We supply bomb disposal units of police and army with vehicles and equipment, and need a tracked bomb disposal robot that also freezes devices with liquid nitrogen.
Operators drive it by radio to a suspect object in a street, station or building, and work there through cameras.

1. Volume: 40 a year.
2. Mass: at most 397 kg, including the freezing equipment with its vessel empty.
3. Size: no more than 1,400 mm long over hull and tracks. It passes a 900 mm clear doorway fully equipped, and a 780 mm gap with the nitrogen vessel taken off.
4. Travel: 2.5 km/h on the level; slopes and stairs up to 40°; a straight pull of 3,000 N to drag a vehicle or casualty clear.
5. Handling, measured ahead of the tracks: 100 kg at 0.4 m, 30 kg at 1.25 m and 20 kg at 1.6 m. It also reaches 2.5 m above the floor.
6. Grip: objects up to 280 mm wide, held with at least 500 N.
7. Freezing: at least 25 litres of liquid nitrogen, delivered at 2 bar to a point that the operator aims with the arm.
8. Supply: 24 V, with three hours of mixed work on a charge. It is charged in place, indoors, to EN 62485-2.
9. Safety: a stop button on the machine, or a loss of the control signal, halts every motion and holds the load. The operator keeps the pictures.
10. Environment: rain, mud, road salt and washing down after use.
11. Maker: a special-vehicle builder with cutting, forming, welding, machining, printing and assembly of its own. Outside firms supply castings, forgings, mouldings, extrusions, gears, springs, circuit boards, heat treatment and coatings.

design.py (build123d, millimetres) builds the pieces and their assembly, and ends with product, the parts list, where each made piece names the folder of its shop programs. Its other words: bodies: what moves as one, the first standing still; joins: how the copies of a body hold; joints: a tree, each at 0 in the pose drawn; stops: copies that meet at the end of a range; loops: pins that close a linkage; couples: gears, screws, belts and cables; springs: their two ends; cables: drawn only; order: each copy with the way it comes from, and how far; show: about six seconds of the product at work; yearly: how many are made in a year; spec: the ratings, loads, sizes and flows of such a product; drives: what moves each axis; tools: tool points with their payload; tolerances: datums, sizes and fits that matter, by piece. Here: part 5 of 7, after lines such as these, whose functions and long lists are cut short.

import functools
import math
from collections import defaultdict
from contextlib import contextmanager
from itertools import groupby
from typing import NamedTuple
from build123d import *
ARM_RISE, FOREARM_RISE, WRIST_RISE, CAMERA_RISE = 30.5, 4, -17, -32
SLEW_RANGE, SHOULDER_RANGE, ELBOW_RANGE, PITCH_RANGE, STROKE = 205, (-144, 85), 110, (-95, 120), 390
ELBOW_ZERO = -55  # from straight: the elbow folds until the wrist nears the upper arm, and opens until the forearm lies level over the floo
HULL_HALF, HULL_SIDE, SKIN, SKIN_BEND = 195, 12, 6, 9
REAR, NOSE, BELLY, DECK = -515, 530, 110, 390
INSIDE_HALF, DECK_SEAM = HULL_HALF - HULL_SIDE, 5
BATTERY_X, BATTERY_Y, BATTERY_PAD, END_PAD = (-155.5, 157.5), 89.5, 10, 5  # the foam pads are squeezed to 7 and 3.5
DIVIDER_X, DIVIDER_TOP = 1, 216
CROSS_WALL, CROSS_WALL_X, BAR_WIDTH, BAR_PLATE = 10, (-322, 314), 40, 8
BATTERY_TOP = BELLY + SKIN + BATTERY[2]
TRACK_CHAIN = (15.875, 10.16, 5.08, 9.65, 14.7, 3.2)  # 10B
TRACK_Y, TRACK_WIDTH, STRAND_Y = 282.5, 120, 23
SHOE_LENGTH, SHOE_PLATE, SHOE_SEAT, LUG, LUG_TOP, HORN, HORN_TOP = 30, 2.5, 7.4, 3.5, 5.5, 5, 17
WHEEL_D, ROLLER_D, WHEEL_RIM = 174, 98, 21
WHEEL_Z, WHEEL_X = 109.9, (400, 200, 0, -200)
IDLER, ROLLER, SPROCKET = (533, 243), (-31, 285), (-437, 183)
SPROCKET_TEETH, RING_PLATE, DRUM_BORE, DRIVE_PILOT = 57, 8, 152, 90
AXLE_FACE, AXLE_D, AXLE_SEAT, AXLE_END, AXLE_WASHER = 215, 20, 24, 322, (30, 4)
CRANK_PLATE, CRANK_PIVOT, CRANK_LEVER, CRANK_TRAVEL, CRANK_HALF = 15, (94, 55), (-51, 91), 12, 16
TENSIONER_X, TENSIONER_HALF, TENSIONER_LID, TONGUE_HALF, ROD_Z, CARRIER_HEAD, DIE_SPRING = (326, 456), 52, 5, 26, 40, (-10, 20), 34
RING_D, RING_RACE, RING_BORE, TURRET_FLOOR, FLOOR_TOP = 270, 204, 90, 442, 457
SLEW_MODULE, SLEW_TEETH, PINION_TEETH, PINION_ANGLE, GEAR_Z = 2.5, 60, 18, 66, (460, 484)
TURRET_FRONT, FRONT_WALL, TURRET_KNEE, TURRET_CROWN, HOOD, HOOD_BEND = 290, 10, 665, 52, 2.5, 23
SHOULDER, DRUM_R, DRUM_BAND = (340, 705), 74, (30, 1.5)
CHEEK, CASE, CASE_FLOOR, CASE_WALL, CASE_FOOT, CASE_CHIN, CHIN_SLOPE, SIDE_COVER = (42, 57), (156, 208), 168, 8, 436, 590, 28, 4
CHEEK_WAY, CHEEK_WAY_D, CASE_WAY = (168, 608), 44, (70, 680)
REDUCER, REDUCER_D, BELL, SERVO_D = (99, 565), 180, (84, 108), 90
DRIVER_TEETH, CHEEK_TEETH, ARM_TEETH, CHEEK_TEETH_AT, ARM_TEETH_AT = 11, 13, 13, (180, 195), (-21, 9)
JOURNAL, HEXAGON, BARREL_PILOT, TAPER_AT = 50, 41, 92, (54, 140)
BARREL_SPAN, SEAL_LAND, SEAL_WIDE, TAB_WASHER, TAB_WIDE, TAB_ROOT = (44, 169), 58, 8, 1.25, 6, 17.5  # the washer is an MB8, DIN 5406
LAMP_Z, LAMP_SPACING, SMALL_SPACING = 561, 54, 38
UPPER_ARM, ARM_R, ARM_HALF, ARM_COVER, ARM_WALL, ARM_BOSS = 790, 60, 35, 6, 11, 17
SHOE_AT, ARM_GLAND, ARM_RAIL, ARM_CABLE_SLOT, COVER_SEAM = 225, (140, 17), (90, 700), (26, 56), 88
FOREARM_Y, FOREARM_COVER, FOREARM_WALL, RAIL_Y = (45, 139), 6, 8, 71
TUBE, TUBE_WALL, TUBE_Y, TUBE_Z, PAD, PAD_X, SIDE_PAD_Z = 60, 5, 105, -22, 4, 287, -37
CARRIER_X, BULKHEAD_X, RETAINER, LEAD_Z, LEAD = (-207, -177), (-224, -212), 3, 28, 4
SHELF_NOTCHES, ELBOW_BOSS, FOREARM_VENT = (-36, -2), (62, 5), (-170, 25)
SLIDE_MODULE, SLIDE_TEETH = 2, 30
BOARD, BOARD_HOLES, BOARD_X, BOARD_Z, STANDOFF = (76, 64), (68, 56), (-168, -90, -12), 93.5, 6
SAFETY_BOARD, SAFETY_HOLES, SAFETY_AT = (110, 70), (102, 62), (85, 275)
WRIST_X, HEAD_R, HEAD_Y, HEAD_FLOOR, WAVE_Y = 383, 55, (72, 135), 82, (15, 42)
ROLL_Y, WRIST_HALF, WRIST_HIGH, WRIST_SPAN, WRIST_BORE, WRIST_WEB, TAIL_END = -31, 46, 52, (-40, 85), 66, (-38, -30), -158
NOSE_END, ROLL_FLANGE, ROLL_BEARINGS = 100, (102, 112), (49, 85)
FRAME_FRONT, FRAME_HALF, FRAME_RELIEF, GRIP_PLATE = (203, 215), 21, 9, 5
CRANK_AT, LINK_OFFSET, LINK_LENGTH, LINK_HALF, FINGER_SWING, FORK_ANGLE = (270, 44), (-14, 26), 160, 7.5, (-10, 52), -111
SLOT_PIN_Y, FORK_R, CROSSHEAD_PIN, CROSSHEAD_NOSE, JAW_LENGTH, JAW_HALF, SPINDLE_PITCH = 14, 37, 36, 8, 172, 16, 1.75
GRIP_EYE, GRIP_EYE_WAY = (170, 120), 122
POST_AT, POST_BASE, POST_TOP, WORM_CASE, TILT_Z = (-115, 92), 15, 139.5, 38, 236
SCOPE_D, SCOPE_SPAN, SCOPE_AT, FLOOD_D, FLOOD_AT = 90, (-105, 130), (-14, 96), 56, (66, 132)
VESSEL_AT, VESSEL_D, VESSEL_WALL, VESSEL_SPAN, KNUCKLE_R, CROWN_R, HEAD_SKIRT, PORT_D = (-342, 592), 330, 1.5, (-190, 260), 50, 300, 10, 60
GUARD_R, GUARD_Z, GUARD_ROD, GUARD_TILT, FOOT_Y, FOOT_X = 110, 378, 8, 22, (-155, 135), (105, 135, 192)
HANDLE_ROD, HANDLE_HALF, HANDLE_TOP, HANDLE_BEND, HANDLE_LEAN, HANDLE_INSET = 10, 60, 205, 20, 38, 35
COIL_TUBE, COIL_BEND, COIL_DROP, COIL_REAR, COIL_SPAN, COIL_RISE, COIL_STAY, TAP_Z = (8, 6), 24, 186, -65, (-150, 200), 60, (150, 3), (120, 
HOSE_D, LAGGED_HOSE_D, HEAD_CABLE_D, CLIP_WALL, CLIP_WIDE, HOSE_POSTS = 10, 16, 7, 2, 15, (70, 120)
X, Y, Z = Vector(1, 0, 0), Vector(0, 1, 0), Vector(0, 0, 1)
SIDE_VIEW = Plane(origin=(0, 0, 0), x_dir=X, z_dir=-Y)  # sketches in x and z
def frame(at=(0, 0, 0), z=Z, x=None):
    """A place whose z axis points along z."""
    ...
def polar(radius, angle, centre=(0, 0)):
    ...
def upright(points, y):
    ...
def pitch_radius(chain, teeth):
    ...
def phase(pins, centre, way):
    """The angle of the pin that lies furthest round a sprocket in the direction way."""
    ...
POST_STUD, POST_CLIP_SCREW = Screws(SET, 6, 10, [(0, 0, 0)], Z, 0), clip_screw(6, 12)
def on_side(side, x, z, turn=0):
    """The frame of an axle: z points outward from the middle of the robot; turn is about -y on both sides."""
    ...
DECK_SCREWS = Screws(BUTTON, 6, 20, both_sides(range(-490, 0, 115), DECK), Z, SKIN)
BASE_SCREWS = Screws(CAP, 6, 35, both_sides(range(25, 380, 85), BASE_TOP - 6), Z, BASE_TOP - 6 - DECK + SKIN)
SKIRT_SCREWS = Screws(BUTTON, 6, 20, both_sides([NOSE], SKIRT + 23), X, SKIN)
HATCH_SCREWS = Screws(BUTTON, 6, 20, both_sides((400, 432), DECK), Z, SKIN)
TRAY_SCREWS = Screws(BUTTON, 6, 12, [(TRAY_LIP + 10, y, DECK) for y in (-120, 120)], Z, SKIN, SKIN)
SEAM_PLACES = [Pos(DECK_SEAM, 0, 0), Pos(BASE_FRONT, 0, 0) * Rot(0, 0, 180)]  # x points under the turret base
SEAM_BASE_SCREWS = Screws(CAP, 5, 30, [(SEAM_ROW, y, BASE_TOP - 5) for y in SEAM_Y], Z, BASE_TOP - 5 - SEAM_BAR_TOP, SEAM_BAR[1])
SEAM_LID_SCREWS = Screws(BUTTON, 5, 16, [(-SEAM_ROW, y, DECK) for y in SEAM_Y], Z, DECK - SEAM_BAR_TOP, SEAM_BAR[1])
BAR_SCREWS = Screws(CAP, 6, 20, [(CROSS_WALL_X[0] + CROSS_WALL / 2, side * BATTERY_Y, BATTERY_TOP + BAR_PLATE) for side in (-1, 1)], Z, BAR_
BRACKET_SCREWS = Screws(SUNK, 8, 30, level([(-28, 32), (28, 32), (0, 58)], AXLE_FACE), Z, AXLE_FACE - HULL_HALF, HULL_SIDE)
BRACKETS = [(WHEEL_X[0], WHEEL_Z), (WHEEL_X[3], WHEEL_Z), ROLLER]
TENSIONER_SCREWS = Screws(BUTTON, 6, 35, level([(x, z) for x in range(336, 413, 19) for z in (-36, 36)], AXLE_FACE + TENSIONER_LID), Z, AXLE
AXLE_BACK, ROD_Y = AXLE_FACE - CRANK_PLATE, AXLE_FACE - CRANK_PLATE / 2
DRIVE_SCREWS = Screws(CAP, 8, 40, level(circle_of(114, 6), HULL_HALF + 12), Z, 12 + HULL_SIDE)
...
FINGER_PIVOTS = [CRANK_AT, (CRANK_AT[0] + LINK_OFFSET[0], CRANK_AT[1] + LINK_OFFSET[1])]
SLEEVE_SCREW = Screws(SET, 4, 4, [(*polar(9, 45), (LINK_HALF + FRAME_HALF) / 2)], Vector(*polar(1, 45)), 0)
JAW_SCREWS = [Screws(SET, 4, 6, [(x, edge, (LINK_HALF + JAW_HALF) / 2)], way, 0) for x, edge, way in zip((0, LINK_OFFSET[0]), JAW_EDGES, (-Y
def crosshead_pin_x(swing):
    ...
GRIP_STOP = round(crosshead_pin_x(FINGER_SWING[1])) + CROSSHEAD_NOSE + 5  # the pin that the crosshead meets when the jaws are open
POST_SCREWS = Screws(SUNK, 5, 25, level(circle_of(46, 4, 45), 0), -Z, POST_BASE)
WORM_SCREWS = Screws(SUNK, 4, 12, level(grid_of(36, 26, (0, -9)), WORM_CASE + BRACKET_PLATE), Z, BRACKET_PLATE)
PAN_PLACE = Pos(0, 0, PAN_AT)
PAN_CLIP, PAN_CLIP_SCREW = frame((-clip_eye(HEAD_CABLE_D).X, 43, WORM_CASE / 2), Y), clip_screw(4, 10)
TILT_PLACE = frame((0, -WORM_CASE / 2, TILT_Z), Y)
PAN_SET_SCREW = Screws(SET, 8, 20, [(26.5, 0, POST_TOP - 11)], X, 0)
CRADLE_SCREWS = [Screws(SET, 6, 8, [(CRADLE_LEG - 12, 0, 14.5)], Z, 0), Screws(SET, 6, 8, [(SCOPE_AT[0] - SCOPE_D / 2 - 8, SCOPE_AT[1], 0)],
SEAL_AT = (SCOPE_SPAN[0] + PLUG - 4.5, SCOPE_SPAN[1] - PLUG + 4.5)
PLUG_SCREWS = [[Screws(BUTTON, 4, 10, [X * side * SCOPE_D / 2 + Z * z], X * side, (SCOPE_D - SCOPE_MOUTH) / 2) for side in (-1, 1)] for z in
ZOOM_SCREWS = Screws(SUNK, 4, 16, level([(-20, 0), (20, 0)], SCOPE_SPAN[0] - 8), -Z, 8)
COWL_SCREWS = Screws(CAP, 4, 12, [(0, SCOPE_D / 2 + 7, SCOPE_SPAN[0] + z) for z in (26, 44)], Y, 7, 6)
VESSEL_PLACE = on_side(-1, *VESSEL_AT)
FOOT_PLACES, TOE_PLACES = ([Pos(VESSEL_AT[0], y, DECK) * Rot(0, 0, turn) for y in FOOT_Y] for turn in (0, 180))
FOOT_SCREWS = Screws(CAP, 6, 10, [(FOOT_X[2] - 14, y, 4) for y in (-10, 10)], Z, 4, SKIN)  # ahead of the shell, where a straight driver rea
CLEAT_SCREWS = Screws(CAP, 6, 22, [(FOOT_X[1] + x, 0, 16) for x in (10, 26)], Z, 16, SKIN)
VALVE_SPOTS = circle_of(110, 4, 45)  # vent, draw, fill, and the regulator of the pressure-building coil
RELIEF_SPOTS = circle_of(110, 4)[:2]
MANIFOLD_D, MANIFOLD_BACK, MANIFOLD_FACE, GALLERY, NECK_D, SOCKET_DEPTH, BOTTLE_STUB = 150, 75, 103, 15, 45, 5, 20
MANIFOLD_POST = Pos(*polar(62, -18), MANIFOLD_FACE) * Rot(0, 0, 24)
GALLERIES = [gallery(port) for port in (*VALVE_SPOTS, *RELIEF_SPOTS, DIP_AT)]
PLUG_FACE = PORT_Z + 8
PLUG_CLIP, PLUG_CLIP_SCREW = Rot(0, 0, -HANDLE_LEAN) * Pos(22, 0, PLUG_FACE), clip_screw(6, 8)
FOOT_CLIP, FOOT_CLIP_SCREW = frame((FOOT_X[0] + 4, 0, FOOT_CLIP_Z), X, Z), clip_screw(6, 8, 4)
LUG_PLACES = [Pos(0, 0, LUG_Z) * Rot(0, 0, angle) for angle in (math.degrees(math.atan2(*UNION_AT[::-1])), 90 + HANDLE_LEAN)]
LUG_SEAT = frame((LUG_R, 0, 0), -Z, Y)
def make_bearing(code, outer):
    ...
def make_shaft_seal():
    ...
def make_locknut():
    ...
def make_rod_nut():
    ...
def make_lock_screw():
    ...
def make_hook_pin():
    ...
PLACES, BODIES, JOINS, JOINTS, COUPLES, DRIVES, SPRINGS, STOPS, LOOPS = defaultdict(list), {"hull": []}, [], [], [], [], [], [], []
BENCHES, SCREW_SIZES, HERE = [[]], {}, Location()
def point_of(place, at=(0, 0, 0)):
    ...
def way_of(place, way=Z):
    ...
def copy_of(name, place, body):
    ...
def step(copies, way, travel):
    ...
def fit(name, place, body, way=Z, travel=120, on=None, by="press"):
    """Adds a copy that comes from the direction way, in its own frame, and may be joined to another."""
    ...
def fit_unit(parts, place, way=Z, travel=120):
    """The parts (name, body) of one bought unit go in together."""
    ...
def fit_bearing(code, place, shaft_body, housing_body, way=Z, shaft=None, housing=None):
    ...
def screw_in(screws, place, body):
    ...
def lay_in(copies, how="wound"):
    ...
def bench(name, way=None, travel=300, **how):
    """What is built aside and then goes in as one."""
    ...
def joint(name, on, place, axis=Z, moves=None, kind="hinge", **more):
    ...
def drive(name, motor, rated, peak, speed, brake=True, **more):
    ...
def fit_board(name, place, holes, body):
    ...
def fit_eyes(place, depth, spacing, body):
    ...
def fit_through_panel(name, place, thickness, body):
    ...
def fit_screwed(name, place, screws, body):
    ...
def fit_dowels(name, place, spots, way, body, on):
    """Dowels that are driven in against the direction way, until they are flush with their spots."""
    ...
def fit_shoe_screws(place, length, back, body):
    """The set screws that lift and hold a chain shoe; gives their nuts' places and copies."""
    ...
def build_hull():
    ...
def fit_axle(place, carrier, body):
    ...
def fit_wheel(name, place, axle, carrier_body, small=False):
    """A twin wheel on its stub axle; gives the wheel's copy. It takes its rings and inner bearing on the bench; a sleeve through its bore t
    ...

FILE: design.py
def build_running_gear(side):
    hand, wheels = "left" if side > 0 else "right", []
    sprocket, axle = f"{hand} track", on_side(side, *SPROCKET)
    motor = fit_unit([("Track motor", "hull"), ("Track motor output", sprocket)], axle, Y * -side, 300)
    with bench(f"{hand} final drive", Y * side):
        housing = fit("Drive housing", axle, "hull")
        outer = fit_bearing("6208", axle * Pos(0, 0, DRIVE_BEARINGS[1]), sprocket, "hull", housing=housing)
        fit("Shaft seal", axle * Pos(0, 0, DRIVE_BEARINGS[1] + 19), "hull", on=housing)
        shaft = fit("Drive shaft", axle, sprocket, travel=240, on=outer[0])
        fit("Drive spacer", axle, sprocket, -Z, 200)
        fit_bearing("6208", axle * Pos(0, 0, DRIVE_BEARINGS[0]), sprocket, "hull", -Z, shaft, housing)
        fit("Locknut", axle * Pos(0, 0, DRIVE_BEARINGS[0] - 9), sprocket, -Z)
        fit("Drive key", axle, sprocket, X, 20)
    screw_in(DRIVE_SCREWS, axle, "hull")
    with bench(f"{hand} sprocket", Y * side):
        fit("Sprocket dish", axle, sprocket)
        rings = [fit("Sprocket ring", axle * Pos(0, 0, RING_FACES[1] - RING_PLATE) * Rot(0, 0, 180), sprocket, -Z)]
        fit("Sprocket drum", axle, sprocket, -Z)
        rings.append(fit("Sprocket ring", axle * Pos(0, 0, RING_FACES[0]) * Rot(0, 0, 180), sprocket, -Z))
        screw_in(DRUM_SCREWS, axle, sprocket)
    screw_in(DISH_SCREWS, axle, sprocket)
    joint(sprocket, "hull", Pos(SPROCKET[0], side * TRACK_Y, SPROCKET[1]), Y)
    drive(sprocket, motor, 120, 290, 330)

    for k, (x, z) in enumerate(PIVOTS):
        arm, pivot = f"{hand} bell crank {k + 1}", on_side(side, x, z)
        plane = Pos(x, side * (AXLE_FACE - CRANK_PLATE / 2), z) * SIDE_VIEW.location
        pin = fit("Crank pivot", pivot, "hull", travel=50)
        pegs = [fit("Spring peg", on_side(side, x + dx, z + dz), "hull", travel=30) for dx, dz in PEGS]
        place = on_side(side, WHEEL_X[k + 1], SPRUNG_Z)
        with bench(arm, Y * side, 70):
            crank = fit("Bell crank", plane, arm)
            hub = fit("Crank hub", pivot, arm, travel=40, on=crank, by="weld")  # TIG fillet weld
            for end, way in ((AXLE_BACK, -Z), (HUB_END, Z)):
                fit("Crank bush", pivot * frame((0, 0, end), way), arm, travel=40, on=hub)
            wheels.append((f"{hand} wheel {k + 2}", place, fit_axle(place, crank, arm), arm))
        fit("Circlip", pivot * Pos(0, 0, PIVOT_GROOVE), "hull", travel=20, on=pin, by="snap")
        spring = fit("Suspension spring", plane * frame(SPRING_ENDS[0], SPRING_WAY, SPRING_WAY.cross(Z)), "hull", X, 30)
        fit("Hook pin", plane * Pos(*CRANK_LEVER, -7), arm, Z * -side, 30, on=crank)
        SPRINGS.append({"copy": spring, "from": [arm, point_of(plane, SPRING_ENDS[0])], "to": ["hull", point_of(plane, SPRING_ENDS[1])]})
        joint(arm, "hull", Pos(plane.position), Y, range=[0, CRANK_TRAVEL])
        STOPS.extend({"joint": arm, "at": at, "between": [crank, peg]} for at, peg in zip((0, CRANK_TRAVEL), pegs[1:]))
    for name, spot in zip(("wheel 1", "wheel 4", "return roller"), BRACKETS):
        place = on_side(side, *spot) * Rot(0, 0, 90 + 90 * side)
        with bench(f"{hand} {name} bracket", Y * side, 30):
            wheels.append((f"{hand} {name}", place, fit_axle(place, fit("Wheel bracket", place, "hull"), "hull"), "hull", name == "return roller"))
        screw_in(BRACKET_SCREWS, place, "hull")
    slide, idler = on_side(side, 0, IDLER[1]), on_side(side, *IDLER)
    for name in ("Tensioner block", "Tensioner lid"):
        fit(name, slide, "hull", travel=30)
    screw_in(TENSIONER_SCREWS, slide, "hull")
    rods = [frame((0, side * ROD_Y, IDLER[1] + z), X) for z in (-ROD_Z, ROD_Z)]
    for rod in rods:
        fit("Tension rod", rod, "hull", travel=140)
        fit("Die spring", rod * Pos(0, 0, ROD_COLLAR), "hull")
    for lock in ROD_LOCKS:
        fit("Lock screw", slide * frame(lock.points[0], lock.way), "hull", travel=20)
    with bench(f"{hand} idler carrier", X, 200):
        wheels.append((f"{hand} idler", idler, fit_axle(idler, fit("Idler carrier", idler, "hull"), "hull"), "hull"))
    for rod in rods:
        fit("Rod nut", rod * Pos(0, 0, ROD_NUT) * Rot(0, 0, 30), "hull", travel=30)
    wheels = [fit_wheel(*wheel) for wheel in wheels]

    loop, pins = Pos(0, side * TRACK_Y, 0) * SIDE_VIEW.location, [Vector(*p) for p in TRACK_PINS]
    links = [loop * frame((a + b) / 2, Z, (b - a).normalized()) for a, b in zip(pins[::2], pins[1::2])]
    runs = [(outward, list(run)) for outward, run in groupby(enumerate(links), lambda link: [round(v, 3) for v in way_of(link[1], -Y)])]
    with bench(f"{hand} track belt", in_place="wound"):  # built open, laid round the wheels and closed with the chains' connecting links
        chains = [fit("Track chain", loop * Pos(0, 0, STRAND_Y), "hull")]
        shoes = [copy_of("Track shoe", link, "hull") for link in links]
        BENCHES[-1].extend({"put": [shoes[k] for k, _ in run], "path": [way_of(loop, Z * 10), [40 * v for v in outward]]} for outward, run in runs)
        chains.append(lay_in([copy_of("Right hand track chain", loop * Pos(0, 0, -STRAND_Y), "hull")], "threaded"))
        for chain, way in zip(chains, (Z, -Z)):
            clips = [copy_of("Track clip", link * frame(X * TRACK_CHAIN[0] / 2 + way * CLIP_AT, way, -Y), "hull") for link in links[::2]]
            JOINS.extend([clip, chain, "snap"] for clip in step(clips, way_of(loop, way), 10))
        for outward, run in runs:
            treads = step([copy_of("Tread bar", link * frame((0, -SHOE_SEAT - SHOE_PLATE, 0), -Y), "hull") for _, link in run], outward, 20)
            JOINS.extend([tread, shoes[k], "glue"] for tread, (k, _) in zip(treads, run))  # bonded hot with a rubber-to-metal agent
    for k, (name, wheel) in enumerate(wheels):
        ratio = pitch_radius(TRACK_CHAIN, SPROCKET_TEETH) / (ROLLER_D / 2 if "roller" in name else ON_WHEEL if "idler" in name else WHEEL_D / 2)
        COUPLES.append({"follows": name, "drive": sprocket, "ratio": round(ratio, 2), "between": [wheel, rings[k % 2]], "belt": chains[::-side][k % 2]})


def close_hull():
    # Decks, hatch and the other covers are bedded on a film of liquid gasket that isn't drawn
    for name, place, up in (("Contactor", CONTACTOR_PLACE, Y), ("Main fuse", FUSE_PLACE, Y), ("Contactor", BACKUP_PLACE, X)):
        fit(name, place, "hull", up, 140)
        screw_in(SWITCHGEAR_SCREWS, place, "hull")
    fit("Cable bush", REAR_EYE_PLACE * frame((0, 0, -SKIN), -Z), "hull", travel=20, on="Belly-1")
    fit("Rear camera housing", REAR_EYE_PLACE, "hull")
    screw_in(REAR_EYE_SCREWS, REAR_EYE_PLACE, "hull")
    fit_eyes(REAR_EYE_PLACE, 42, SMALL_SPACING, "hull")
    fit("Fuse block", FUSE_BLOCK_PLACE, "hull", Y, 100)
    screw_in(FUSE_BLOCK_SCREWS, FUSE_BLOCK_PLACE, "hull")
    for spot in PANEL_SPOTS:
        fit("Socket", frame(spot, -X), "hull", travel=60)
    for spot in DRAIN_SPOTS:
        fit("Drain valve", frame(spot, -Z), "hull", travel=20)
    fit_screwed("Filter fan", FAN_PLACE, FAN_SCREWS, "hull")
    fit("Stop button", STOP_PLACE, "hull", travel=30)
    fit("Contact block", STOP_PLACE, "hull", -Z, 30)
    fit("Isolator", ISOLATOR_PLACE, "hull", travel=80)
    screw_in(ISOLATOR_SCREWS, ISOLATOR_PLACE, "hull")
    for name, place in (("Long divider", HERE), ("Cross divider", Pos(DIVIDER_X, 0, 0) * Rot(0, 0, 90))):
        fit(name, place, "hull", travel=300)
    for x, wall in ((CROSS_WALL_X[0] + CROSS_WALL + END_PAD / 2, "Rear cross wall-1"), (CROSS_WALL_X[1] - END_PAD / 2, "Front cross wall-1")):
        fit("Battery end pad", Pos(x, 0, 0) * Rot(0, 0, 90), "hull", on=wall, by="glue")
    for side, wall in ((-1, "Hull side-1"), (1, "Hull side-2")):
        fit("Battery pad", Pos(0, side * (INSIDE_HALF - BATTERY_PAD / 2), 0), "hull", on=wall, by="glue")
        for x in BATTERY_X:
            fit("Battery", Pos(x, side * BATTERY_Y, BELLY + SKIN) * Rot(0, 0, 90 + 90 * side), "hull", travel=300)
        BENCHES[-1].append({"put": [copy_of("Battery bar", Pos(0, side * BATTERY_Y, BATTERY_TOP), "hull")], "path": [[-20, 0, 0], [0, 0, 100]]})
    screw_in(BAR_SCREWS, HERE, "hull")
    for name in ("Turret deck", "Turret base"):
        fit(name, HERE, "hull")
    screw_in(BASE_SCREWS, HERE, "hull")
    for place in BLOCK_PLACES:
        fit_screwed("Corner block", place, BLOCK_SCREWS, "hull")
    for k, place in enumerate(SEAM_PLACES):
        with bench(f"seam bar {k + 1}", path=[[0, 0, -2], way_of(place, X * -20), [0, 0, 60]]):
            fit("Seam gasket", place, "hull", on=fit("Seam bar", place, "hull"), by="glue")
        screw_in(SEAM_BASE_SCREWS, place, "hull")
    with bench("nose hatch", path=[[0, 0, 2], [20, 0, 0], [0, 0, 300]]):
        fit("Nose hatch", HERE, "hull")
        with bench("electronics", -X, 100):
            fit("Electronics tray", HERE, "hull")
            for name, place, screws in (("Computer", COMPUTER_PLACE, COMPUTER_SCREWS), ("Radio", RADIO_PLACE, RADIO_SCREWS)):
                fit(name, place, "hull", travel=40)
                screw_in(screws, place, "hull")
            fit_board("Safety board", SAFETY_PLACE, SAFETY_HOLES, "hull")
        screw_in(TRAY_SCREWS, HERE, "hull")
    with bench("rear deck", Z, 120):
        fit("Rear deck", HERE, "hull")
        fit_screwed("Air outlet", OUTLET_PLACE, OUTLET_SCREWS, "hull")
    for screws in (HATCH_SCREWS, SKIRT_SCREWS, DECK_SCREWS):
        screw_in(screws, HERE, "hull")
    for place in SEAM_PLACES:
        screw_in(SEAM_LID_SCREWS, place, "hull")


ARM = Pos(SHOULDER[0], 0, SHOULDER[1]) * Rot(0, -ARM_RISE, 0)
ARM_GLAND_PLACE = ARM * frame((*ARM_GLAND, -ARM_R), -Z, Y)
FOREARM = ARM * Pos(UPPER_ARM, 0, 0) * Rot(0, ARM_RISE - FOREARM_RISE, 0)
HEAD = FOREARM * Pos(WRIST_X, 0, TUBE_Z)
WRIST = HEAD * Rot(0, FOREARM_RISE - WRIST_RISE, 0)
ROLL, GRIPPER = WRIST * ROLL_AXIS, WRIST * Pos(0, ROLL_Y, 0)
POST = FOREARM * POST_PLACE
CRADLE = POST * Pos(0, 0, TILT_Z) * Rot(0, FOREARM_RISE - CAMERA_RISE, 0) * frame(z=X)

def build_cheek(side, name, shaft_name, shaft_body, chain_name):
    """One cheek of the turret with the drive that it holds; gives its motor and its shaft."""
    hand, shoulder, reducer = "Left" if side > 0 else "Right", on_side(side, *SHOULDER), on_side(side, *REDUCER)
    shaft_place = on_side(side, *SHOULDER, SHAFT_ANGLE[side])
    driver_place = on_side(side, *REDUCER, phase(CHEEK_PINS[side], REDUCER, (-1, -0.5)))
    output, rotor = f"{name} reducer", f"{name} servo"
    case = fit(f"{hand} chain case", HERE, "turret")
    if side > 0:
        fit("Cable bush", frame(upright([CASE_WAY], CASE_FLOOR)[0], Y), "turret", travel=20, on=case)
    barrel = fit("Shoulder barrel", shoulder, "turret", -Z)
    screw_in(BARREL_SCREWS[1], shoulder, "turret")
    fit("Sensor", shoulder * frame((-33.5, 0, sum(TAPER_AT) / 2 + 10), -X), "turret", travel=50)
    _, flange, gear_in = fit_unit([("Reducer case", "turret"), ("Reducer output", output, reducer.inverse() * driver_place), ("Reducer input", rotor)], reducer, -Z)
    screw_in(REDUCER_SCREWS, reducer, "turret")
    fit("Arm clutch", reducer, rotor, -Z, 30)  # set to 9.2 N m for the shoulder and 4.6 for the elbow; each slip clutch is drawn as one piece
    with bench(f"{name} servo", Y * -side, 60):
        fit("Clutch bell", reducer, "turret")
        motor = fit_unit([("Arm servo", "turret"), ("Arm servo output", rotor)], reducer, -Z)
        screw_in(SERVO_SCREWS, reducer, "turret")
    screw_in(BELL_SCREWS, reducer, "turret")
    with bench(f"{name} inner wall", Y * -side, 120):
        fit(f"{hand} cheek", HERE, "turret")
        for place in arm_amplifier_places(side):
            fit("Arm amplifier", place, "turret", travel=40)
            screw_in(ARM_AMPLIFIER_SCREWS, place, "turret")
        if side > 0:
            build_slew_drive()
    screw_in(BARREL_SCREWS[0], shoulder, "turret")
    inner, _ = fit_bearing("32010", shoulder * Pos(0, 0, TAPER_AT[0]), shaft_body, "turret", -Z, housing=barrel)
    fit("Barrel seal", shoulder * Pos(0, 0, BARREL_SPAN[0] + 0.8), "turret", -Z, on=barrel)
    shaft = fit(shaft_name, shaft_place, shaft_body, -Z, 240, on=inner)
    fit("Angle ring", shoulder * Pos(0, 0, sum(TAPER_AT) / 2 + 5), shaft_body, on=shaft, by="glue")  # retaining compound
    fit_bearing("32010", shoulder * Pos(0, 0, TAPER_AT[1]), shaft_body, "turret", shaft=shaft, housing=barrel)
    fit("Barrel seal", shoulder * Pos(0, 0, BARREL_SPAN[1] - 0.5 - SEAL_WIDE), "turret", on=barrel)
    fit("Sprocket spacer", shoulder * Pos(0, 0, TAPER_AT[1] + 20), shaft_body, travel=60)
    sprocket = fit("Cheek sprocket", shaft_place * Pos(0, 0, CHEEK_TEETH_AT[0]), shaft_body, travel=50)
    fit("Tab washer", shaft_place * Pos(0, 0, CHEEK_TEETH_AT[1]), shaft_body, travel=30)
    fit("Locknut", shaft_place * Pos(0, 0, CHEEK_TEETH_AT[1] + TAB_WASHER), shaft_body, travel=30)
    driver = fit("Driver sprocket", driver_place, output, travel=50)
    fit_dowels("Sprocket dowel", driver_place, DRIVER_DOWELS, Z, output, [driver, flange])
    screw_in(DRIVER_SCREWS, driver_place, output)
    shoe = cheek_shoe_place(side)
    with bench(f"{name} tensioner", Y * side, 60):
        fit("Tension block", shoe, "turret")
        fit("Chain shoe", shoe, "turret", travel=20)
        fit_shoe_screws(shoe, 50, BLOCK_BACK, "turret")
    screw_in(TENSION_BLOCK_SCREWS, shoe, "turret")
    chain = lay_in([copy_of(chain_name, Pos(0, side * sum(CHEEK_TEETH_AT) / 2, 0) * SIDE_VIEW.location, "turret")])
    for body in (output, rotor):
        joint(body, "turret", Pos(REDUCER[0], side * CASE[0], REDUCER[1]), -Y)
    COUPLES.append({"follows": output, "drive": "shoulder" if side > 0 else shaft_body, "between": [driver, sprocket], "belt": chain})
    COUPLES.append({"follows": rotor, "drive": output, "ratio": -161, "between": [gear_in, flange], "unit": True})
    return motor, shaft


def build_slew_drive():
    axis = Pos(*PINION)
    with bench("slew drive", Y, 100):
        fit("Slew bracket", axis, "turret")
        motor = fit_unit([("Slew motor", "turret"), ("Slew motor output", "slew pinion", Rot(0, 0, PINION_TURN))], axis)
        screw_in(SLEW_MOTOR_SCREWS, axis, "turret")
        fit("Slew clutch", axis * Rot(0, 0, PINION_TURN), "slew pinion", -Z)
        pinion = fit("Slew pinion", axis * Rot(0, 0, PINION_TURN), "slew pinion", -Z)
    screw_in(SLEW_MOUNT_SCREWS, HERE, "turret")
    joint("slew pinion", "turret", axis * Pos(0, 0, GEAR_Z[0]))
    COUPLES.append({"follows": "slew pinion", "drive": "slew", "ratio": SLEW_TEETH / PINION_TEETH, "between": [pinion, "Slew gear-1"]})
    drive("slew", motor, 300, 420, 15)


PINION_TURN = PINION_ANGLE + 180 + 180 / PINION_TEETH


def close_cheek(side):
    screw_in(case_screws(side), HERE, "turret")
    fit_dowels("Case dowel", Pos(0, -side * 8, 0), case_dowels(side), Y * side, "turret", ["Turret floor-1", f"{'Left' if side > 0 else 'Right'} chain case-1"])
    if side > 0:
        with bench("left side cover", Y, 60):
            fit("Left side cover", HERE, "turret")
            fit_through_panel("Socket", frame(upright([COVER_SOCKET], CASE[1] + SIDE_COVER)[0], Y), SIDE_COVER, "turret")
    else:
        fit("Right side cover", HERE, "turret", -Y)
    screw_in(cover_screws(side), HERE, "turret")
    if side < 0:
        fit("Side guard", HERE, "turret", -Y, 30)
        screw_in(SIDE_GUARD_SCREWS, HERE, "turret")


def fit_hood(side):
    hand = "Left" if side > 0 else "Right"
    for name in ("Drum cover", "Drum band"):
        fit(name, Pos(0, 0, SHOULDER[1]) * Rot(90 - 90 * side, 0, 0) * Pos(0, 0, -SHOULDER[1]), "turret", X, 150)
    with bench(f"{hand.lower()} hood", Vector(-1, 0, 1).normalized(), 200):
        fit(f"{hand} hood", HERE, "turret")
        if side > 0:
            fit_through_panel("Gland", Pos(HOOD_GLAND), HOOD, "turret")
            fit_through_panel("Antenna", frame(ANTENNA_AT, -X, -Y), HOOD, "turret")
        else:
            fit_through_panel("Socket", Pos(HOOD_SOCKET), HOOD, "turret")
            with bench("camera dome", Z, 60):
                dome = fit("Camera dome", DOME_PLACE, "turret")
                for spot, way in (*((spot, -Z) for spot in DOME_SCREWS.below(HOOD)), (*DOME_DRAIN.points, -Y)):
                    fit("Insert", DOME_PLACE * frame(spot, way), "turret", travel=20, on=dome)  # set with heat
                screw_in(DOME_DRAIN, DOME_PLACE, "turret")
                fit("Cable bush", DOME_PLACE * DOME_PORT, "turret", travel=20, on=dome)
                camera = fit("Camera", DOME_PLACE * DOME_EYE, "turret", travel=50)
                fit("Camera circlip", DOME_PLACE * DOME_EYE * Pos(0, 0, -DOME_WALL - 1), "turret", -Z, 15, on=camera, by="snap")
            screw_in(DOME_SCREWS, DOME_PLACE, "turret")
    for screws in (*drum_screws(side), *hood_screws(side)):
        screw_in(screws, HERE, "turret")


def build_turret():
    fit_unit([("Slewing ring inner", "hull"), ("Slewing ring outer", "turret")], TURRET_AXIS)
    floor = fit("Turret floor", HERE, "turret")
    screw_in(RING_SCREWS, TURRET_AXIS, "turret")
    fit("Slew gear", TURRET_AXIS, "hull")
    screw_in(GEAR_SCREWS, TURRET_AXIS, "hull")
    fit_unit([("Slew slip ring stator", "hull"), ("Slew slip ring rotor", "turret")], TURRET_AXIS)
    screw_in(SLIP_RING_SCREWS, TURRET_AXIS, "hull")
    fit("Pinion bush", Pos(*PINION, FLOOR_TOP), "turret", on=floor)
    fit("Sensor", Pos(*INDEX_SENSOR, TURRET_FLOOR - 2.5), "turret")
    joint("slew", "hull", TURRET_AXIS * Pos(0, 0, TURRET_FLOOR), moves="turret", range=[-SLEW_RANGE, SLEW_RANGE])
    with bench("left cheek", Z, 400):
        motor, shaft = build_cheek(1, "shoulder", "Shoulder shaft", "upper arm", "Shoulder chain")
    close_cheek(1)
    with bench("turret front", X, 200):
        fit("Cable bush", DRIVE_EYE_PLACE * frame((0, 0, -FRONT_WALL), -Z), "turret", travel=20, on=fit("Turret front", HERE, "turret"))
        fit("Slip ring fork", HERE, "turret", -X, 30)
        screw_in(FORK_SCREWS, HERE, "turret")
        fit("Drive camera housing", DRIVE_EYE_PLACE, "turret")
        screw_in(DRIVE_EYE_SCREWS, DRIVE_EYE_PLACE, "turret")
        fit_eyes(DRIVE_EYE_PLACE, 40, LAMP_SPACING, "turret")
    screw_in(WALL_SCREWS._replace(points=WALL_SCREWS.points[2:]), HERE, "turret")
    fit("Channel cover", HERE, "turret", Vector(-1, 0, 1).normalized(), 200)
    for screws in CHANNEL_SCREWS:
        screw_in(screws, HERE, "turret")
    joint("shoulder", "turret", ARM, -Y, "upper arm", range=[90 - ARM_RISE + end for end in SHOULDER_RANGE])
    drive("shoulder", motor, 1200, 1400, 9.5)
    return shaft


def fit_arm_plate(name, bush, x, screws, dowels):
    with bench(name.lower(), -Y, 100):
        plate = fit(name, ARM, "upper arm")
        fit(bush, ARM * frame((x, ARM_FACE, 0), Y), "upper arm", on=plate)
    fit_dowels("Cover dowel", ARM, dowels, -Y, "upper arm", [plate, "Upper arm-1"])
    screw_in(screws, ARM, "upper arm")


def build_upper_arm(shoulder_shaft):
    with bench("upper arm", -Y, 200):
        arm = fit("Upper arm", ARM, "upper arm")
        fit("Arm band", ARM, "upper arm", -X, 160)
        fit("Arm rail", ARM, "upper arm", -Z, 30)
        for screws in (*BAND_SCREWS, RAIL_SCREWS):
            screw_in(screws, ARM, "upper arm")
        for name, places, screws in (("Arm strip", STRIP_PLACES, STRIP_SCREWS), ("Cable saddle", SADDLE_PLACES, SADDLE_SCREWS)):
            for place in places:
                fit(name, ARM * place, "upper arm", travel=70)
                screw_in(screws, ARM * place, "upper arm")
    screw_in(SHOULDER_SCREWS, ARM * frame(z=Y), "upper arm")
    fit_dowels("Flange dowel", ARM * frame(z=Y), SHOULDER_DOWELS, -Z, "upper arm", [arm, shoulder_shaft])
    fit("Pilot bush", ARM * frame((0, ARM_TEETH_AT[1] + 2.2, 0), -Y), "upper arm", on=shoulder_shaft)
    inner, _ = fit_bearing("6010", ARM * frame((UPPER_ARM, ARM_BOSS, 0), Y), "forearm", "upper arm", -Z, housing=arm)
    shoe = ARM * Pos(SHOE_AT, CHAIN_Y, SHOE_TOP)
    fit("Chain shoe", shoe, "upper arm", -Y)
    for place, locknut_copy in fit_shoe_screws(shoe, 40, -ARM_R - RAIL_SCREWS.grip - SHOE_TOP, "upper arm"):
        fit("Nut cap", place, "upper arm", travel=30, on=locknut_copy)
    elbow = FOREARM * frame(z=Y)
    with bench("forearm", Y, 200):
        shaft = build_forearm(elbow)
    JOINS.append([inner, shaft, "press"])
    upper = fit("Arm sprocket", elbow, "forearm", -Z)
    fit("Elbow circlip", elbow * frame((0, 0, ARM_TEETH_AT[0]), -Z), "forearm", travel=30, on=shaft, by="snap")
    lower = fit("Arm sprocket", on_side(1, *SHOULDER, SHAFT_ANGLE[-1]), "elbow drive shaft", -Z)
    chain = lay_in([copy_of("Arm chain", ARM * Pos(0, CHAIN_Y, 0) * SIDE_VIEW.location, "upper arm")])
    fit_arm_plate("Shoulder plate", "Shoulder bush", 0, SHOULDER_PLATE_SCREWS, SHOULDER_PLATE_DOWELS)
    with bench("right cheek", -Y, 300):
        motor, _ = build_cheek(-1, "elbow", "Elbow drive shaft", "elbow drive shaft", "Elbow drive chain")
    screw_in(WALL_SCREWS._replace(points=WALL_SCREWS.points[:2]), HERE, "turret")
    close_cheek(-1)
    fit_arm_plate("Arm cover", "Elbow bush", UPPER_ARM, ARM_COVER_SCREWS, ARM_COVER_DOWELS)
    fit("Elbow cap", ARM * ELBOW_CAP_PLACE, "upper arm")
    for screws in ELBOW_CAP_SCREWS:
        screw_in(screws, ARM, "upper arm")
    for side in (1, -1):
        fit_hood(side)
    fit("Elbow gland", ARM_GLAND_PLACE, "upper arm", travel=30)
    for spot in WALL_SOCKETS:
        fit("Socket", frame(spot, X), "turret", travel=30)
    drawn = FOREARM_RISE - ARM_RISE - ELBOW_ZERO
    joint("elbow", "upper arm", FOREARM, -Y, "forearm", range=[-ELBOW_RANGE - drawn, ELBOW_RANGE - drawn])
    joint("elbow drive shaft", "upper arm", ARM, -Y)
    COUPLES.append({"follows": "elbow drive shaft", "drive": "elbow", "between": [lower, upper], "belt": chain})
    drive("elbow", motor, 500, 700, 9.5, **{"with": "shoulder"})


def build_forearm(elbow):
    forearm = fit("Forearm", FOREARM, "forearm")
    shaft = fit("Elbow shaft", elbow, "forearm", -Z)
    screw_in(ELBOW_SCREWS, elbow, "forearm")
    for place in BOARD_PLACES:
        fit_board("Axis board", FOREARM * place, BOARD_HOLES, "forearm")
    fit_screwed("Junction block", FOREARM * JUNCTION_PLACE, JUNCTION_SCREWS, "forearm")
    for spot in BROW_SOCKETS:
        fit("Socket", FOREARM * frame(spot, BROW_WAY), "forearm", travel=30)
    for name, place, screws in (("Chain anchor", FIXED_ANCHOR, ANCHOR_SCREWS), ("Home switch", SLIDE_SWITCH, SWITCH_SCREWS)):
        fit_screwed(name, FOREARM * place, screws, "forearm")
    for point, way in FRONT_PADS[:2]:
        fit("Guide pad", FOREARM * frame(point, way), "forearm", travel=20)
    for screws in PAD_SCREWS:
        screw_in(screws, FOREARM, "forearm")
    along, axle = way_of(FOREARM, X), FOREARM * on_side(1, *ROLLER_AT)
    fit("Roller pin", axle * Pos(0, 0, FOREARM_Y[0]), "forearm", on=forearm)
    with bench("slide roller", way_of(axle), 100):
        roller = fit("Slide roller", axle, "slide roller")
        for end, way in zip(ROLLER_ENDS, (-Z, Z)):
            fit("Needle bearing", axle * frame((0, 0, end), way), "slide roller", travel=20, on=roller)
    joint("slide roller", "forearm", axle * Pos(0, 0, TUBE_Y))
    with bench("slide", way_of(FOREARM, Y), 200):
        tube = fit("Slide tube", FOREARM, "slide")
        fit("Wrist head", HEAD, "slide", X, on=tube, by="weld")  # TIG fillet weld
        pitch_motor = fit_unit([("Pitch motor", "slide"), ("Pitch motor output", "wave generator", PITCH_AXIS)], HEAD, -X, 620)
        screw_in(PITCH_MOTOR_SCREWS, HEAD, "slide")
        for name in ("Wiper frame", "Slide wiper"):
            fit(name, FOREARM, "forearm", -X, 520)
        screw = FOREARM * frame((BULKHEAD_X[0], TUBE_Y, LEAD_Z), X)
        with bench("slide drive", [-v for v in along], 500):
            carrier = fit("Nut carrier", FOREARM, "slide")
            lead_nut, lead_screw = fit_unit([("Lead nut", "slide"), ("Lead screw", "lead screw", FOREARM.inverse() * screw)], FOREARM, X, 100)
            screw_in(LEAD_NUT_SCREWS, FOREARM, "slide")
            fit_screwed("Chain anchor", FOREARM * MOVING_ANCHOR, ANCHOR_SCREWS, "slide")
            for point, way in REAR_PADS:
                fit("Guide pad", FOREARM * frame(point, way), "slide", travel=20, on=carrier)
            bulkhead = fit("Slide bulkhead", FOREARM, "forearm", -X)
            fit_bearing("6201", screw, "lead screw", "forearm", -Z, lead_screw, bulkhead)
            pinion = FOREARM * SLIDE_MOTOR_PLACE * Rot(0, 0, 180 / SLIDE_TEETH)
            motor = fit_unit([("Slide motor", "forearm"), ("Slide motor output", "slide pinion", Rot(0, 0, 180 / SLIDE_TEETH))], FOREARM * SLIDE_MOTOR_PLACE)
            screw_in(SLIDE_MOTOR_SCREWS, FOREARM, "forearm")
            gears, shafts = [], ((screw, "lead screw"), (pinion, "slide pinion"))
            for place, body in shafts:
                fit("Gear key", place, body, X, 20)
            fit("Bearing retainer", FOREARM, "forearm", -X, 40)
            screw_in(RETAINER_SCREWS, FOREARM, "forearm")
            for place, body in shafts:
                gears.append(fit("Slide gear", place, body, -Z, 40))
                fit("Gear nut", place * Pos(0, 0, -GEAR_HUB - 5), body, -Z, 20)
                joint(body, "forearm", place)
        for screws in TUBE_SCREWS:
            screw_in(screws, FOREARM, "slide")
    screw_in(BULKHEAD_SCREWS, FOREARM, "forearm")
    with bench("forearm cover", way_of(FOREARM, Y), 60):
        cover = fit("Forearm cover", FOREARM, "forearm")
        fit("Guide pad", FOREARM * frame(*FRONT_PADS[2]), "forearm", travel=20, on=cover)
        fit("Vent", FOREARM * frame(upright([FOREARM_VENT], COVER_FACE)[0], Y), "forearm", travel=20)
        for place in CLAMP_PLACES:
            fit("Lance clamp", FOREARM * place, "forearm", X)
            screw_in(CLAMP_SCREWS, FOREARM * place, "forearm")
    fit_dowels("Cover dowel", FOREARM, FOREARM_DOWELS, Y, "forearm", [cover, forearm])
    for screws in (FOREARM_COVER_SCREWS, BULKHEAD_COVER_SCREWS, WIPER_SCREWS):
        screw_in(screws, FOREARM, "forearm")
    build_wrist(pitch_motor)
    joint("slide", "forearm", FOREARM * Pos(0, TUBE_Y, TUBE_Z), X, kind="slide", range=[0, STROKE])
    COUPLES.append({"follows": "lead screw", "drive": "slide", "ratio": -360 / LEAD, "between": [lead_screw, lead_nut], "unit": True})
    COUPLES.append({"follows": "slide pinion", "drive": "lead screw", "ratio": -1, "between": gears[::-1]})
    COUPLES.append({"follows": "slide roller", "drive": "slide", "between": [roller, tube], "friction": True})
    drive("slide", motor, 1500, 2000, 20, brake=False)  # the lead screw locks itself
    return shaft


def build_wrist(motor):
    pitch, rotor = HEAD * PITCH_AXIS, "wave generator"
    fit("Pitch clutch", pitch, rotor, -Z, 60)
    with bench("wrist", way_of(HEAD, -Y), 120):
        _, output = fit_unit([("Wave gear case", "slide"), ("Wave gear output", "wrist", pitch.inverse() * WRIST * PITCH_AXIS)], pitch)
        fit_dowels("Wrist dowel", WRIST * PITCH_AXIS, WRIST_DOWELS, -Z, "wrist", [output, "Wrist body-1"])  # for pins and body, an anvil in the open cup backs the output flange
        body = fit("Wrist body", ROLL, "wrist", -X, 60)
        for x, y, z in GEAR_SIDE_SCREWS.points:
            fit("Wrist screw", ROLL * frame((x, y, z), -X), "wrist")
            fit("Blanking plug", ROLL * frame((0.5 - WRIST_HALF, y, z), -X), "wrist", travel=20, on=body)
        generator = fit("Wave generator", pitch, rotor, travel=40)  # it comes loose with its gear, and goes in greased once all pressing is done
        guard = fit("Guard tube", pitch, "wrist", on=output, by="glue")  # retaining compound
        fit_screwed("Home switch", ROLL * ROLL_SWITCH, SWITCH_SCREWS, "wrist")
        roll_motor = fit_unit([("Roll motor", "wrist"), ("Roll motor output", "gripper")], ROLL, -Z)
        screw_in(ROLL_MOTOR_SCREWS, ROLL, "wrist")
        fit("Roll clutch", ROLL, "gripper")
        fit("Wrist tail", ROLL, "wrist", -Z)
        with bench("gripper", way_of(ROLL), 150):
            shaft = build_gripper()
            front = fit_bearing("6006", ROLL * Pos(0, 0, ROLL_BEARINGS[1]), "gripper", "wrist", -Z, shaft)
            nose = fit("Wrist nose", ROLL, "wrist", -Z, on=front[1])
            fit("Roll spacer", ROLL, "gripper", -Z)
            fit_bearing("6006", ROLL * Pos(0, 0, ROLL_BEARINGS[0]), "gripper", "wrist", -Z, shaft, nose)
            fit("Roll locknut", ROLL * Pos(0, 0, ROLL_BEARINGS[0] - 7), "gripper", -Z)
            stator, slip_rotor = fit_unit([("Slip ring stator", "wrist"), ("Slip ring rotor", "gripper")], ROLL, -Z)
        for screws in (*NOSE_SCREWS, *TAIL_SCREWS):
            screw_in(screws, ROLL, "wrist")
    JOINS.extend([[stator, nose, "glue"], [slip_rotor, shaft, "glue"]])  # retaining compound
    fit_dowels("Head dowel", HEAD, HEAD_DOWELS, Y, "slide", ["Wrist head-1", "Wave gear case-1"])
    screw_in(HEAD_SCREWS, HEAD, "slide")
    _, encoder_rotor = fit_unit([("Pitch encoder stator", "slide"), ("Pitch encoder rotor", "wrist")], pitch, travel=40)
    JOINS.append([encoder_rotor, guard, "glue"])  # retaining compound
    screw_in(ENCODER_SCREWS, pitch, "slide")
    fit("Head lid", HEAD, "slide", Y, 40)
    screw_in(LID_SCREWS, HEAD, "slide")
    joint("wrist pitch", "slide", WRIST * Pos(0, WAVE_Y[1], 0), -Y, "wrist", range=[FOREARM_RISE - WRIST_RISE + end for end in PITCH_RANGE])
    joint(rotor, "slide", HEAD * Pos(0, HEAD_Y[0], 0), -Y)
    joint("wrist roll", "wrist", ROLL * Pos(0, 0, NOSE_END), moves="gripper")
    COUPLES.append({"follows": rotor, "drive": "wrist pitch", "ratio": -120, "between": [generator, output], "unit": True})
    drive("wrist pitch", motor, 200, 250, 15)
    drive("wrist roll", roll_motor, 45, 60, 45)

def build_gripper():
    fit("Gripper frame", GRIPPER, "gripper")
    motor = fit_unit([("Grip motor", "gripper"), ("Grip spindle", "grip spindle")], ROLL, -Z, 200)
    screw_in(SPINDLE_SCREWS, GRIPPER, "gripper")
    with bench("roll shaft", way_of(ROLL, -Z), 60):
        shaft = fit("Roll shaft", ROLL, "gripper")
        fit_dowels("Flange dowel", ROLL, FLANGE_DOWELS, Z, "gripper", shaft)
    screw_in(FLANGE_SCREWS, ROLL, "gripper")
    pin_x = crosshead_pin_x(0)
    with bench("crosshead", way_of(GRIPPER, X), 80):
        crosshead = fit("Crosshead", GRIPPER * Pos(pin_x, 0, 0), "crosshead")
        for side in (-1, 1):
            fit("Slot pin", GRIPPER * Pos(pin_x, side * SLOT_PIN_Y, -20), "crosshead", travel=40, on=crosshead)
    plate = fit("Gripper bottom plate", GRIPPER, "gripper", -Z, 40)
    screw_in(PLATE_SCREWS[0], GRIPPER, "gripper")
    fit("Lifting hook", GRIPPER, "gripper", -Z, 60)
    screw_in(LIFT_SCREWS, GRIPPER, "gripper")
    pins, sleeves, upward = [], [], way_of(GRIPPER)
    for side, hand in ((1, "left"), (-1, "right")):
        finger = GRIPPER * Rot(90 - 90 * side, 0, 0)
        crank, link, jaw = (f"{hand} {name}" for name in ("finger crank", "finger link", "jaw"))
        pivots, knuckle = [finger * Pos(*p) for p in FINGER_PIVOTS], finger * Pos(CRANK_AT[0] + LINK_LENGTH, CRANK_AT[1])
        with bench(f"{hand} finger", way_of(finger, (*polar(1, FORK_ANGLE + 180), 0)), 80):
            jaw_copy = fit("Jaw", knuckle, jaw)
            fit("Jaw pad", knuckle, jaw, -Y, 20, on=jaw_copy, by="glue")
            for name, body, place in (("Finger crank", crank, pivots[0]), ("Finger link", link, pivots[1])):
                fit(name, place, body, -X, 60)
                fit("Jaw pin", place * Pos(LINK_LENGTH, 0, -JAW_HALF), jaw, travel=40, on=jaw_copy)
            for screws in JAW_SCREWS:
                screw_in(screws, knuckle, jaw)
        for place in pivots:
            for turn in (HERE, Rot(0, 0, 90) * Rot(180, 0, 0)):
                sleeves.append(place * turn)
                fit("Pivot sleeve", sleeves[-1], "gripper", SLEEVE_SCREW.way, 60)
        pins += [GRIPPER * Pos(x, side * y, -25) for x, y in FINGER_PIVOTS]
        joint(crank, "gripper", pivots[0])
        joint(link, "gripper", pivots[1])
        joint(jaw, crank, knuckle)
        LOOPS.append({"between": [link, jaw], "at": point_of(knuckle, (*LINK_OFFSET, 0)), "axis": upward})
        LOOPS.append({"between": [crank, "crosshead"], "type": "slot", "at": point_of(finger, (pin_x, SLOT_PIN_Y, 0)), "axis": upward, "along": way_of(finger, (*polar(1, FORK_ANGLE), 0))})
    top = fit("Gripper top plate", GRIPPER, "gripper", travel=40)
    screw_in(PLATE_SCREWS[1], GRIPPER, "gripper")
    fit("Cable bush", GRIPPER * Pos(GRIP_EYE_WAY, 0, PLATE_FACE), "gripper", travel=20, on=top)
    for place in pins:
        fit("Pivot pin", place, "gripper", travel=60, on=[plate, top])
    for place in sleeves:
        screw_in(SLEEVE_SCREW, place, "gripper")
    stop = fit("Stop pin", GRIPPER * Pos(GRIP_STOP, 0, 1 - PLATE_FACE), "gripper", travel=60, on=[plate, top])
    with bench("gripper camera", upward, 60):
        fit("Gripper camera housing", GRIPPER * GRIP_EYE_PLACE, "gripper")
        fit_eyes(GRIPPER * GRIP_EYE_PLACE, GRIP_EYE[1], SMALL_SPACING, "gripper")
    screw_in(GRIP_EYE_SCREWS, GRIPPER, "gripper")
    shut, opened = (round(x - pin_x, 2) for x in (crosshead_pin_x(FINGER_SWING[0]), GRIP_STOP - 5 - CROSSHEAD_NOSE))
    joint("grip", "gripper", GRIPPER * Pos(pin_x, 0, 0), X, "crosshead", "slide", range=[shut, opened])
    STOPS.append({"joint": "grip", "at": opened, "between": [crosshead, stop]})
    joint("grip spindle", "gripper", ROLL * Pos(0, 0, FRAME_FRONT[0]))
    COUPLES.append({"follows": "grip spindle", "drive": "grip", "ratio": -360 / SPINDLE_PITCH, "between": [motor[1], crosshead]})
    drive("grip", motor, 3200, 7400, 3, brake=False)  # the peak closes the jaws with 600 N, and the spindle locks itself
    return shaft


def build_overview_camera():
    with bench("camera post", way_of(POST), 100):
        fit("Post base", POST, "forearm")
        fit("Cable bush", POST * frame((0, 30, 75), Y), "forearm", travel=20, on=fit("Camera post", POST, "forearm"))
        screw_in(POST_SCREWS, POST, "forearm")
    screw_in(POST_BASE_SCREWS, POST, "forearm")
    with bench("pan head", way_of(POST), 100):
        fit("Pan bracket", POST, "pan head")
        pan = fit_unit([("Worm motor", "pan head"), ("Worm motor output", "forearm")], POST * PAN_PLACE, -Z)
        screw_in(WORM_SCREWS, POST * PAN_PLACE, "pan head")
        tilt = fit_unit([("Worm motor", "pan head"), ("Worm motor output", "camera", Rot(0, 0, FOREARM_RISE - CAMERA_RISE))], POST * TILT_PLACE, -Z)
        screw_in(WORM_SCREWS, POST * TILT_PLACE, "pan head")
        fit_screwed("Cable clip", POST * PAN_PLACE * PAN_CLIP, PAN_CLIP_SCREW, "pan head")
    screw_in(PAN_SET_SCREW, POST, "forearm")
    fit("Camera cradle", CRADLE, "camera", -X, 60)
    scope = CRADLE * Pos(*SCOPE_AT)
    fit("Camera tube", scope, "camera", travel=200)
    with bench("zoom camera", way_of(scope, -Z), 300):
        fit("Camera back", scope, "camera")
        fit("Camera seal", scope * Pos(0, 0, SEAL_AT[0]), "camera", travel=10)
        fit("Zoom camera", scope, "camera")
        screw_in(ZOOM_SCREWS, scope, "camera")
        fit("Camera gland", scope * frame((0, 0, SCOPE_SPAN[0] - ZOOM_SCREWS.grip), -Z), "camera", travel=30)
    with bench("camera bezel", way_of(scope), 40):
        bezel = fit("Camera bezel", scope, "camera")
        fit("Camera seal", scope * Pos(0, 0, SEAL_AT[1]), "camera", -Z, 10)
    fit("Camera window", scope, "camera", travel=30, on=bezel, by="glue")
    fit("Camera cowl", scope, "camera", Y, 60)
    for screws in (*sum(PLUG_SCREWS, []), COWL_SCREWS):
        screw_in(screws, scope, "camera")
    fit("Floodlight", CRADLE * Pos(*FLOOD_AT), "camera")
    for screws in CRADLE_SCREWS:
        screw_in(screws, CRADLE, "camera")
    joint("pan", "forearm", POST * PAN_PLACE, moves="pan head", range=[-170, 170])
    joint("tilt", "pan head", POST * Pos(0, 0, TILT_Z), -Y, "camera", range=[-8, 58])
    drive("pan", pan, 5, 8, 30, brake=False)
    drive("tilt", tilt, 5, 8, 30, brake=False)


RIGHT_END, LEFT_END = VESSEL_PLACE * Pos(0, 0, VESSEL_SPAN[1]), VESSEL_PLACE * frame((0, 0, VESSEL_SPAN[0]), -Z)
UNION_PLACE, VESSEL_POST = (VESSEL_PLACE * place * LUG_SEAT for place in LUG_PLACES)


def fit_hose_post(place, body, clip="Hose clip", long=False):
    fit("Long hose post" if long else "Hose post", place, body, travel=30)
    fit_screwed(clip, place * Pos(0, 0, HOSE_POSTS[long]), POST_CLIP_SCREW, body)


def weld_vessel():
    """TIG welds. Neck, vent tube and dip tube are welded to the manifold's back first, in the open, and leak-tested; then the jacket is closed round them, with every seam outside."""
    bottle = fit("Inner bottle", VESSEL_PLACE, "hull")
    manifold = fit("Manifold", RIGHT_END, "hull", on=bottle, by="weld")
    shell = copy_of("Vessel shell", VESSEL_PLACE, "hull")
    BENCHES[-1].append({"put": [shell], "path": [[0, 0, -19], [0, 600, 0]]})  # it slides on low, and is lifted over the bottle's bottom tube
    JOINS.append([shell, bottle, "weld"])
    head = fit("Manifold head", RIGHT_END, "hull", on=[manifold, shell], by="weld")
    for mouth, _ in GALLERIES:
        fit("Gallery plug", RIGHT_END * mouth, "hull", travel=20, on=manifold, by="weld")
    fit("Vacuum plug", LEFT_END, "hull", on=fit("Vessel head", LEFT_END, "hull", on=shell, by="weld"), by="weld")
    stays = [fit(f"{end} guard stay", VESSEL_PLACE * Pos(x, 0), "hull", on=head, by="weld") for end, x in (("Front", GUARD_R), ("Rear", -GUARD_R))]
    fit("Guard ring", VESSEL_PLACE * Pos(0, 0, GUARD_Z) * Rot(GUARD_TILT, 0, 0), "hull", on=stays, by="weld")
    for name, places in (("Vessel foot", FOOT_PLACES), ("Vessel toe", TOE_PLACES)):
        for place in places:
            fit(name, place, "hull", -Z, on=shell, by="weld")
    for z in (VESSEL_SPAN[0] + HANDLE_INSET, VESSEL_SPAN[1] - HANDLE_INSET):
        fit("Vessel handle", VESSEL_PLACE * Pos(0, 0, z) * Rot(0, 0, HANDLE_LEAN), "hull", Y, on=shell, by="weld")
    for name, place in zip(("Union lug", "Post lug"), LUG_PLACES):
        fit(name, VESSEL_PLACE * place, "hull", X, on=shell, by="weld")
    stay = fit("Coil stay", VESSEL_PLACE * Pos(0, 0, COIL_STAY[0]), "hull", -Y, on=shell, by="weld")
    regulator = fit("Pressure regulator", RIGHT_END * Pos(*VALVE_SPOTS[3], MANIFOLD_FACE) * Rot(0, 0, -90), "hull")
    with bench("pressure coil", -Z, 150):
        coil = fit("Pressure coil", VESSEL_PLACE, "hull", on=stay, by="weld")
        fit("Weld elbow", VESSEL_PLACE * Pos(0, -COIL_DROP, TAP_Z[1]), "hull", -Z, 15, on=[coil, bottle], by="weld")
    JOINS.append([regulator, coil, "crimp"])  # a compression union, whose ferrule bites on the tube


def build_freezing_system():
    lance = FOREARM * LANCE_PLACE * frame(z=X)
    with bench("lance", way_of(lance), 600):
        tube = fit("Lance tube", lance, "forearm")
        fit("Lance nozzle", lance * Pos(0, 0, LANCE_LENGTH), "forearm", on=tube, by="weld")  # TIG fillet weld
    fit("Lance valve", lance, "forearm", -Z, on=tube, by="crimp")  # a compression union, whose ferrule bites on the tube
    for place in CLAMP_PLACES:
        screw_in(CLAMP_SET_SCREW, FOREARM * place, "forearm")
    for place in TOE_PLACES:
        fit_screwed("Toe cleat", place, CLEAT_SCREWS, "hull")
    with bench("vessel", path=[[20, 0, 0], [0, 0, 400]]):
        weld_vessel()
        for k, spot in enumerate(VALVE_SPOTS[:3]):
            fit("Vessel valve", RIGHT_END * Pos(*spot, MANIFOLD_FACE) * Rot(0, 0, 45 + 90 * k), "hull")
        for name, spot in zip(("Relief valve", "Burst disc", "Pressure gauge"), (*RELIEF_SPOTS, (0, 0))):
            fit(name, RIGHT_END * Pos(*spot, MANIFOLD_FACE), "hull")
        fit("Jacket valve", LEFT_END * Pos(0, 0, PLUG_FACE), "hull")
        fit("Hose union", UNION_PLACE, "hull", travel=60)
        fit_hose_post(RIGHT_END * MANIFOLD_POST, "hull", "Large hose clip")
        for place in FOOT_PLACES:
            fit_screwed("Large hose clip", place * FOOT_CLIP, FOOT_CLIP_SCREW, "hull")
        fit_screwed("Hose clip", LEFT_END * PLUG_CLIP, PLUG_CLIP_SCREW, "hull")
        fit_hose_post(VESSEL_POST, "hull")
    for place in FOOT_PLACES:
        screw_in(FOOT_SCREWS, place, "hull")
    fit_hose_post(TURRET_POST, "turret")
    fit_hose_post(ARM * ARM_POST, "upper arm", long=True)
    fit_screwed("Hose clip", FOREARM * ELBOW_CLIP, ELBOW_CLIP_SCREW, "forearm")


build_hull()
build_running_gear(-1)
build_running_gear(1)
close_hull()
build_upper_arm(build_turret())
build_overview_camera()
build_freezing_system()


def copies(name, piece):
    return [place * piece for place in PLACES[name]]


if __name__ == "__main__":
    assembly = Compound(children=[
        *copies("Belly", make_belly()),  # Belly
        *copies("Hull side", make_hull_side()),  # Hull side
        *copies("Rear cross wall", make_rear_cross_wall()),  # Rear cross wall
        *copies("Front cross wall", make_front_cross_wall()),  # Front cross wall
        *copies("Recess back", make_recess_back()),  # Recess back
        *copies("Tow plate", make_tow_plate()),  # Tow plate
        *copies("Nose rib", make_nose_rib()),  # Nose rib
        *copies("Tow eye", make_tow_eye()),  # Tow eye
        *copies("Track amplifier", make_track_amplifier()),  # Track amplifier
        *copies("Track motor", make_track_motor()),  # Track motor
        *copies("Track motor output", make_track_motor_output()),  # Track motor output
        *copies("Drive housing", make_drive_housing()),  # Drive housing
        *copies("Bearing 6208 inner ring", make_bearing("6208", outer=False)),  # Bearing 6208 inner ring
        *copies("Bearing 6208 outer ring", make_bearing("6208", outer=True)),  # Bearing 6208 outer ring
        *copies("Shaft seal", make_shaft_seal()),  # Shaft seal
        *copies("Drive shaft", make_drive_shaft()),  # Drive shaft
        *copies("Drive spacer", make_drive_spacer()),  # Drive spacer
        *copies("Locknut", make_locknut()),  # Locknut
        *copies("Drive key", make_drive_key()),  # Drive key
        *copies("Sprocket dish", make_sprocket_dish()),  # Sprocket dish
        *copies("Sprocket ring", make_sprocket_ring()),  # Sprocket ring
        *copies("Sprocket drum", make_sprocket_drum()),  # Sprocket drum
        *copies("Crank pivot", make_crank_pivot()),  # Crank pivot
        *copies("Spring peg", make_spring_peg()),  # Spring peg
        *copies("Bell crank", make_bell_crank()),  # Bell crank
        *copies("Crank hub", make_crank_hub()),  # Crank hub
        *copies("Crank bush", make_crank_bush()),  # Crank bush
        *copies("Wheel axle", make_wheel_axle()),  # Wheel axle
        *copies("Axle washer", make_axle_washer()),  # Axle washer
        *copies("Circlip", make_circlip()),  # Circlip
        *copies("Suspension spring", make_suspension_spring()),  # Suspension spring
        *copies("Hook pin", make_hook_pin()),  # Hook pin
        *copies("Wheel bracket", make_wheel_bracket()),  # Wheel bracket
        *copies("Tensioner block", make_tensioner_block()),  # Tensioner block
        *copies("Tensioner lid", make_tensioner_lid()),  # Tensioner lid
        *copies("Tension rod", make_tension_rod()),  # Tension rod
        *copies("Die spring", make_die_spring()),  # Die spring
        *copies("Lock screw", make_lock_screw()),  # Lock screw
        *copies("Idler carrier", make_idler_carrier()),  # Idler carrier
        *copies("Rod nut", make_rod_nut()),  # Rod nut
        *copies("Bearing 6204 inner ring", make_bearing("6204", outer=False)),  # Bearing 6204 inner ring
        *copies("Bearing 6204 outer ring", make_bearing("6204", outer=True)),  # Bearing 6204 outer ring
        *copies("Road wheel", make_road_wheel()),  # Road wheel
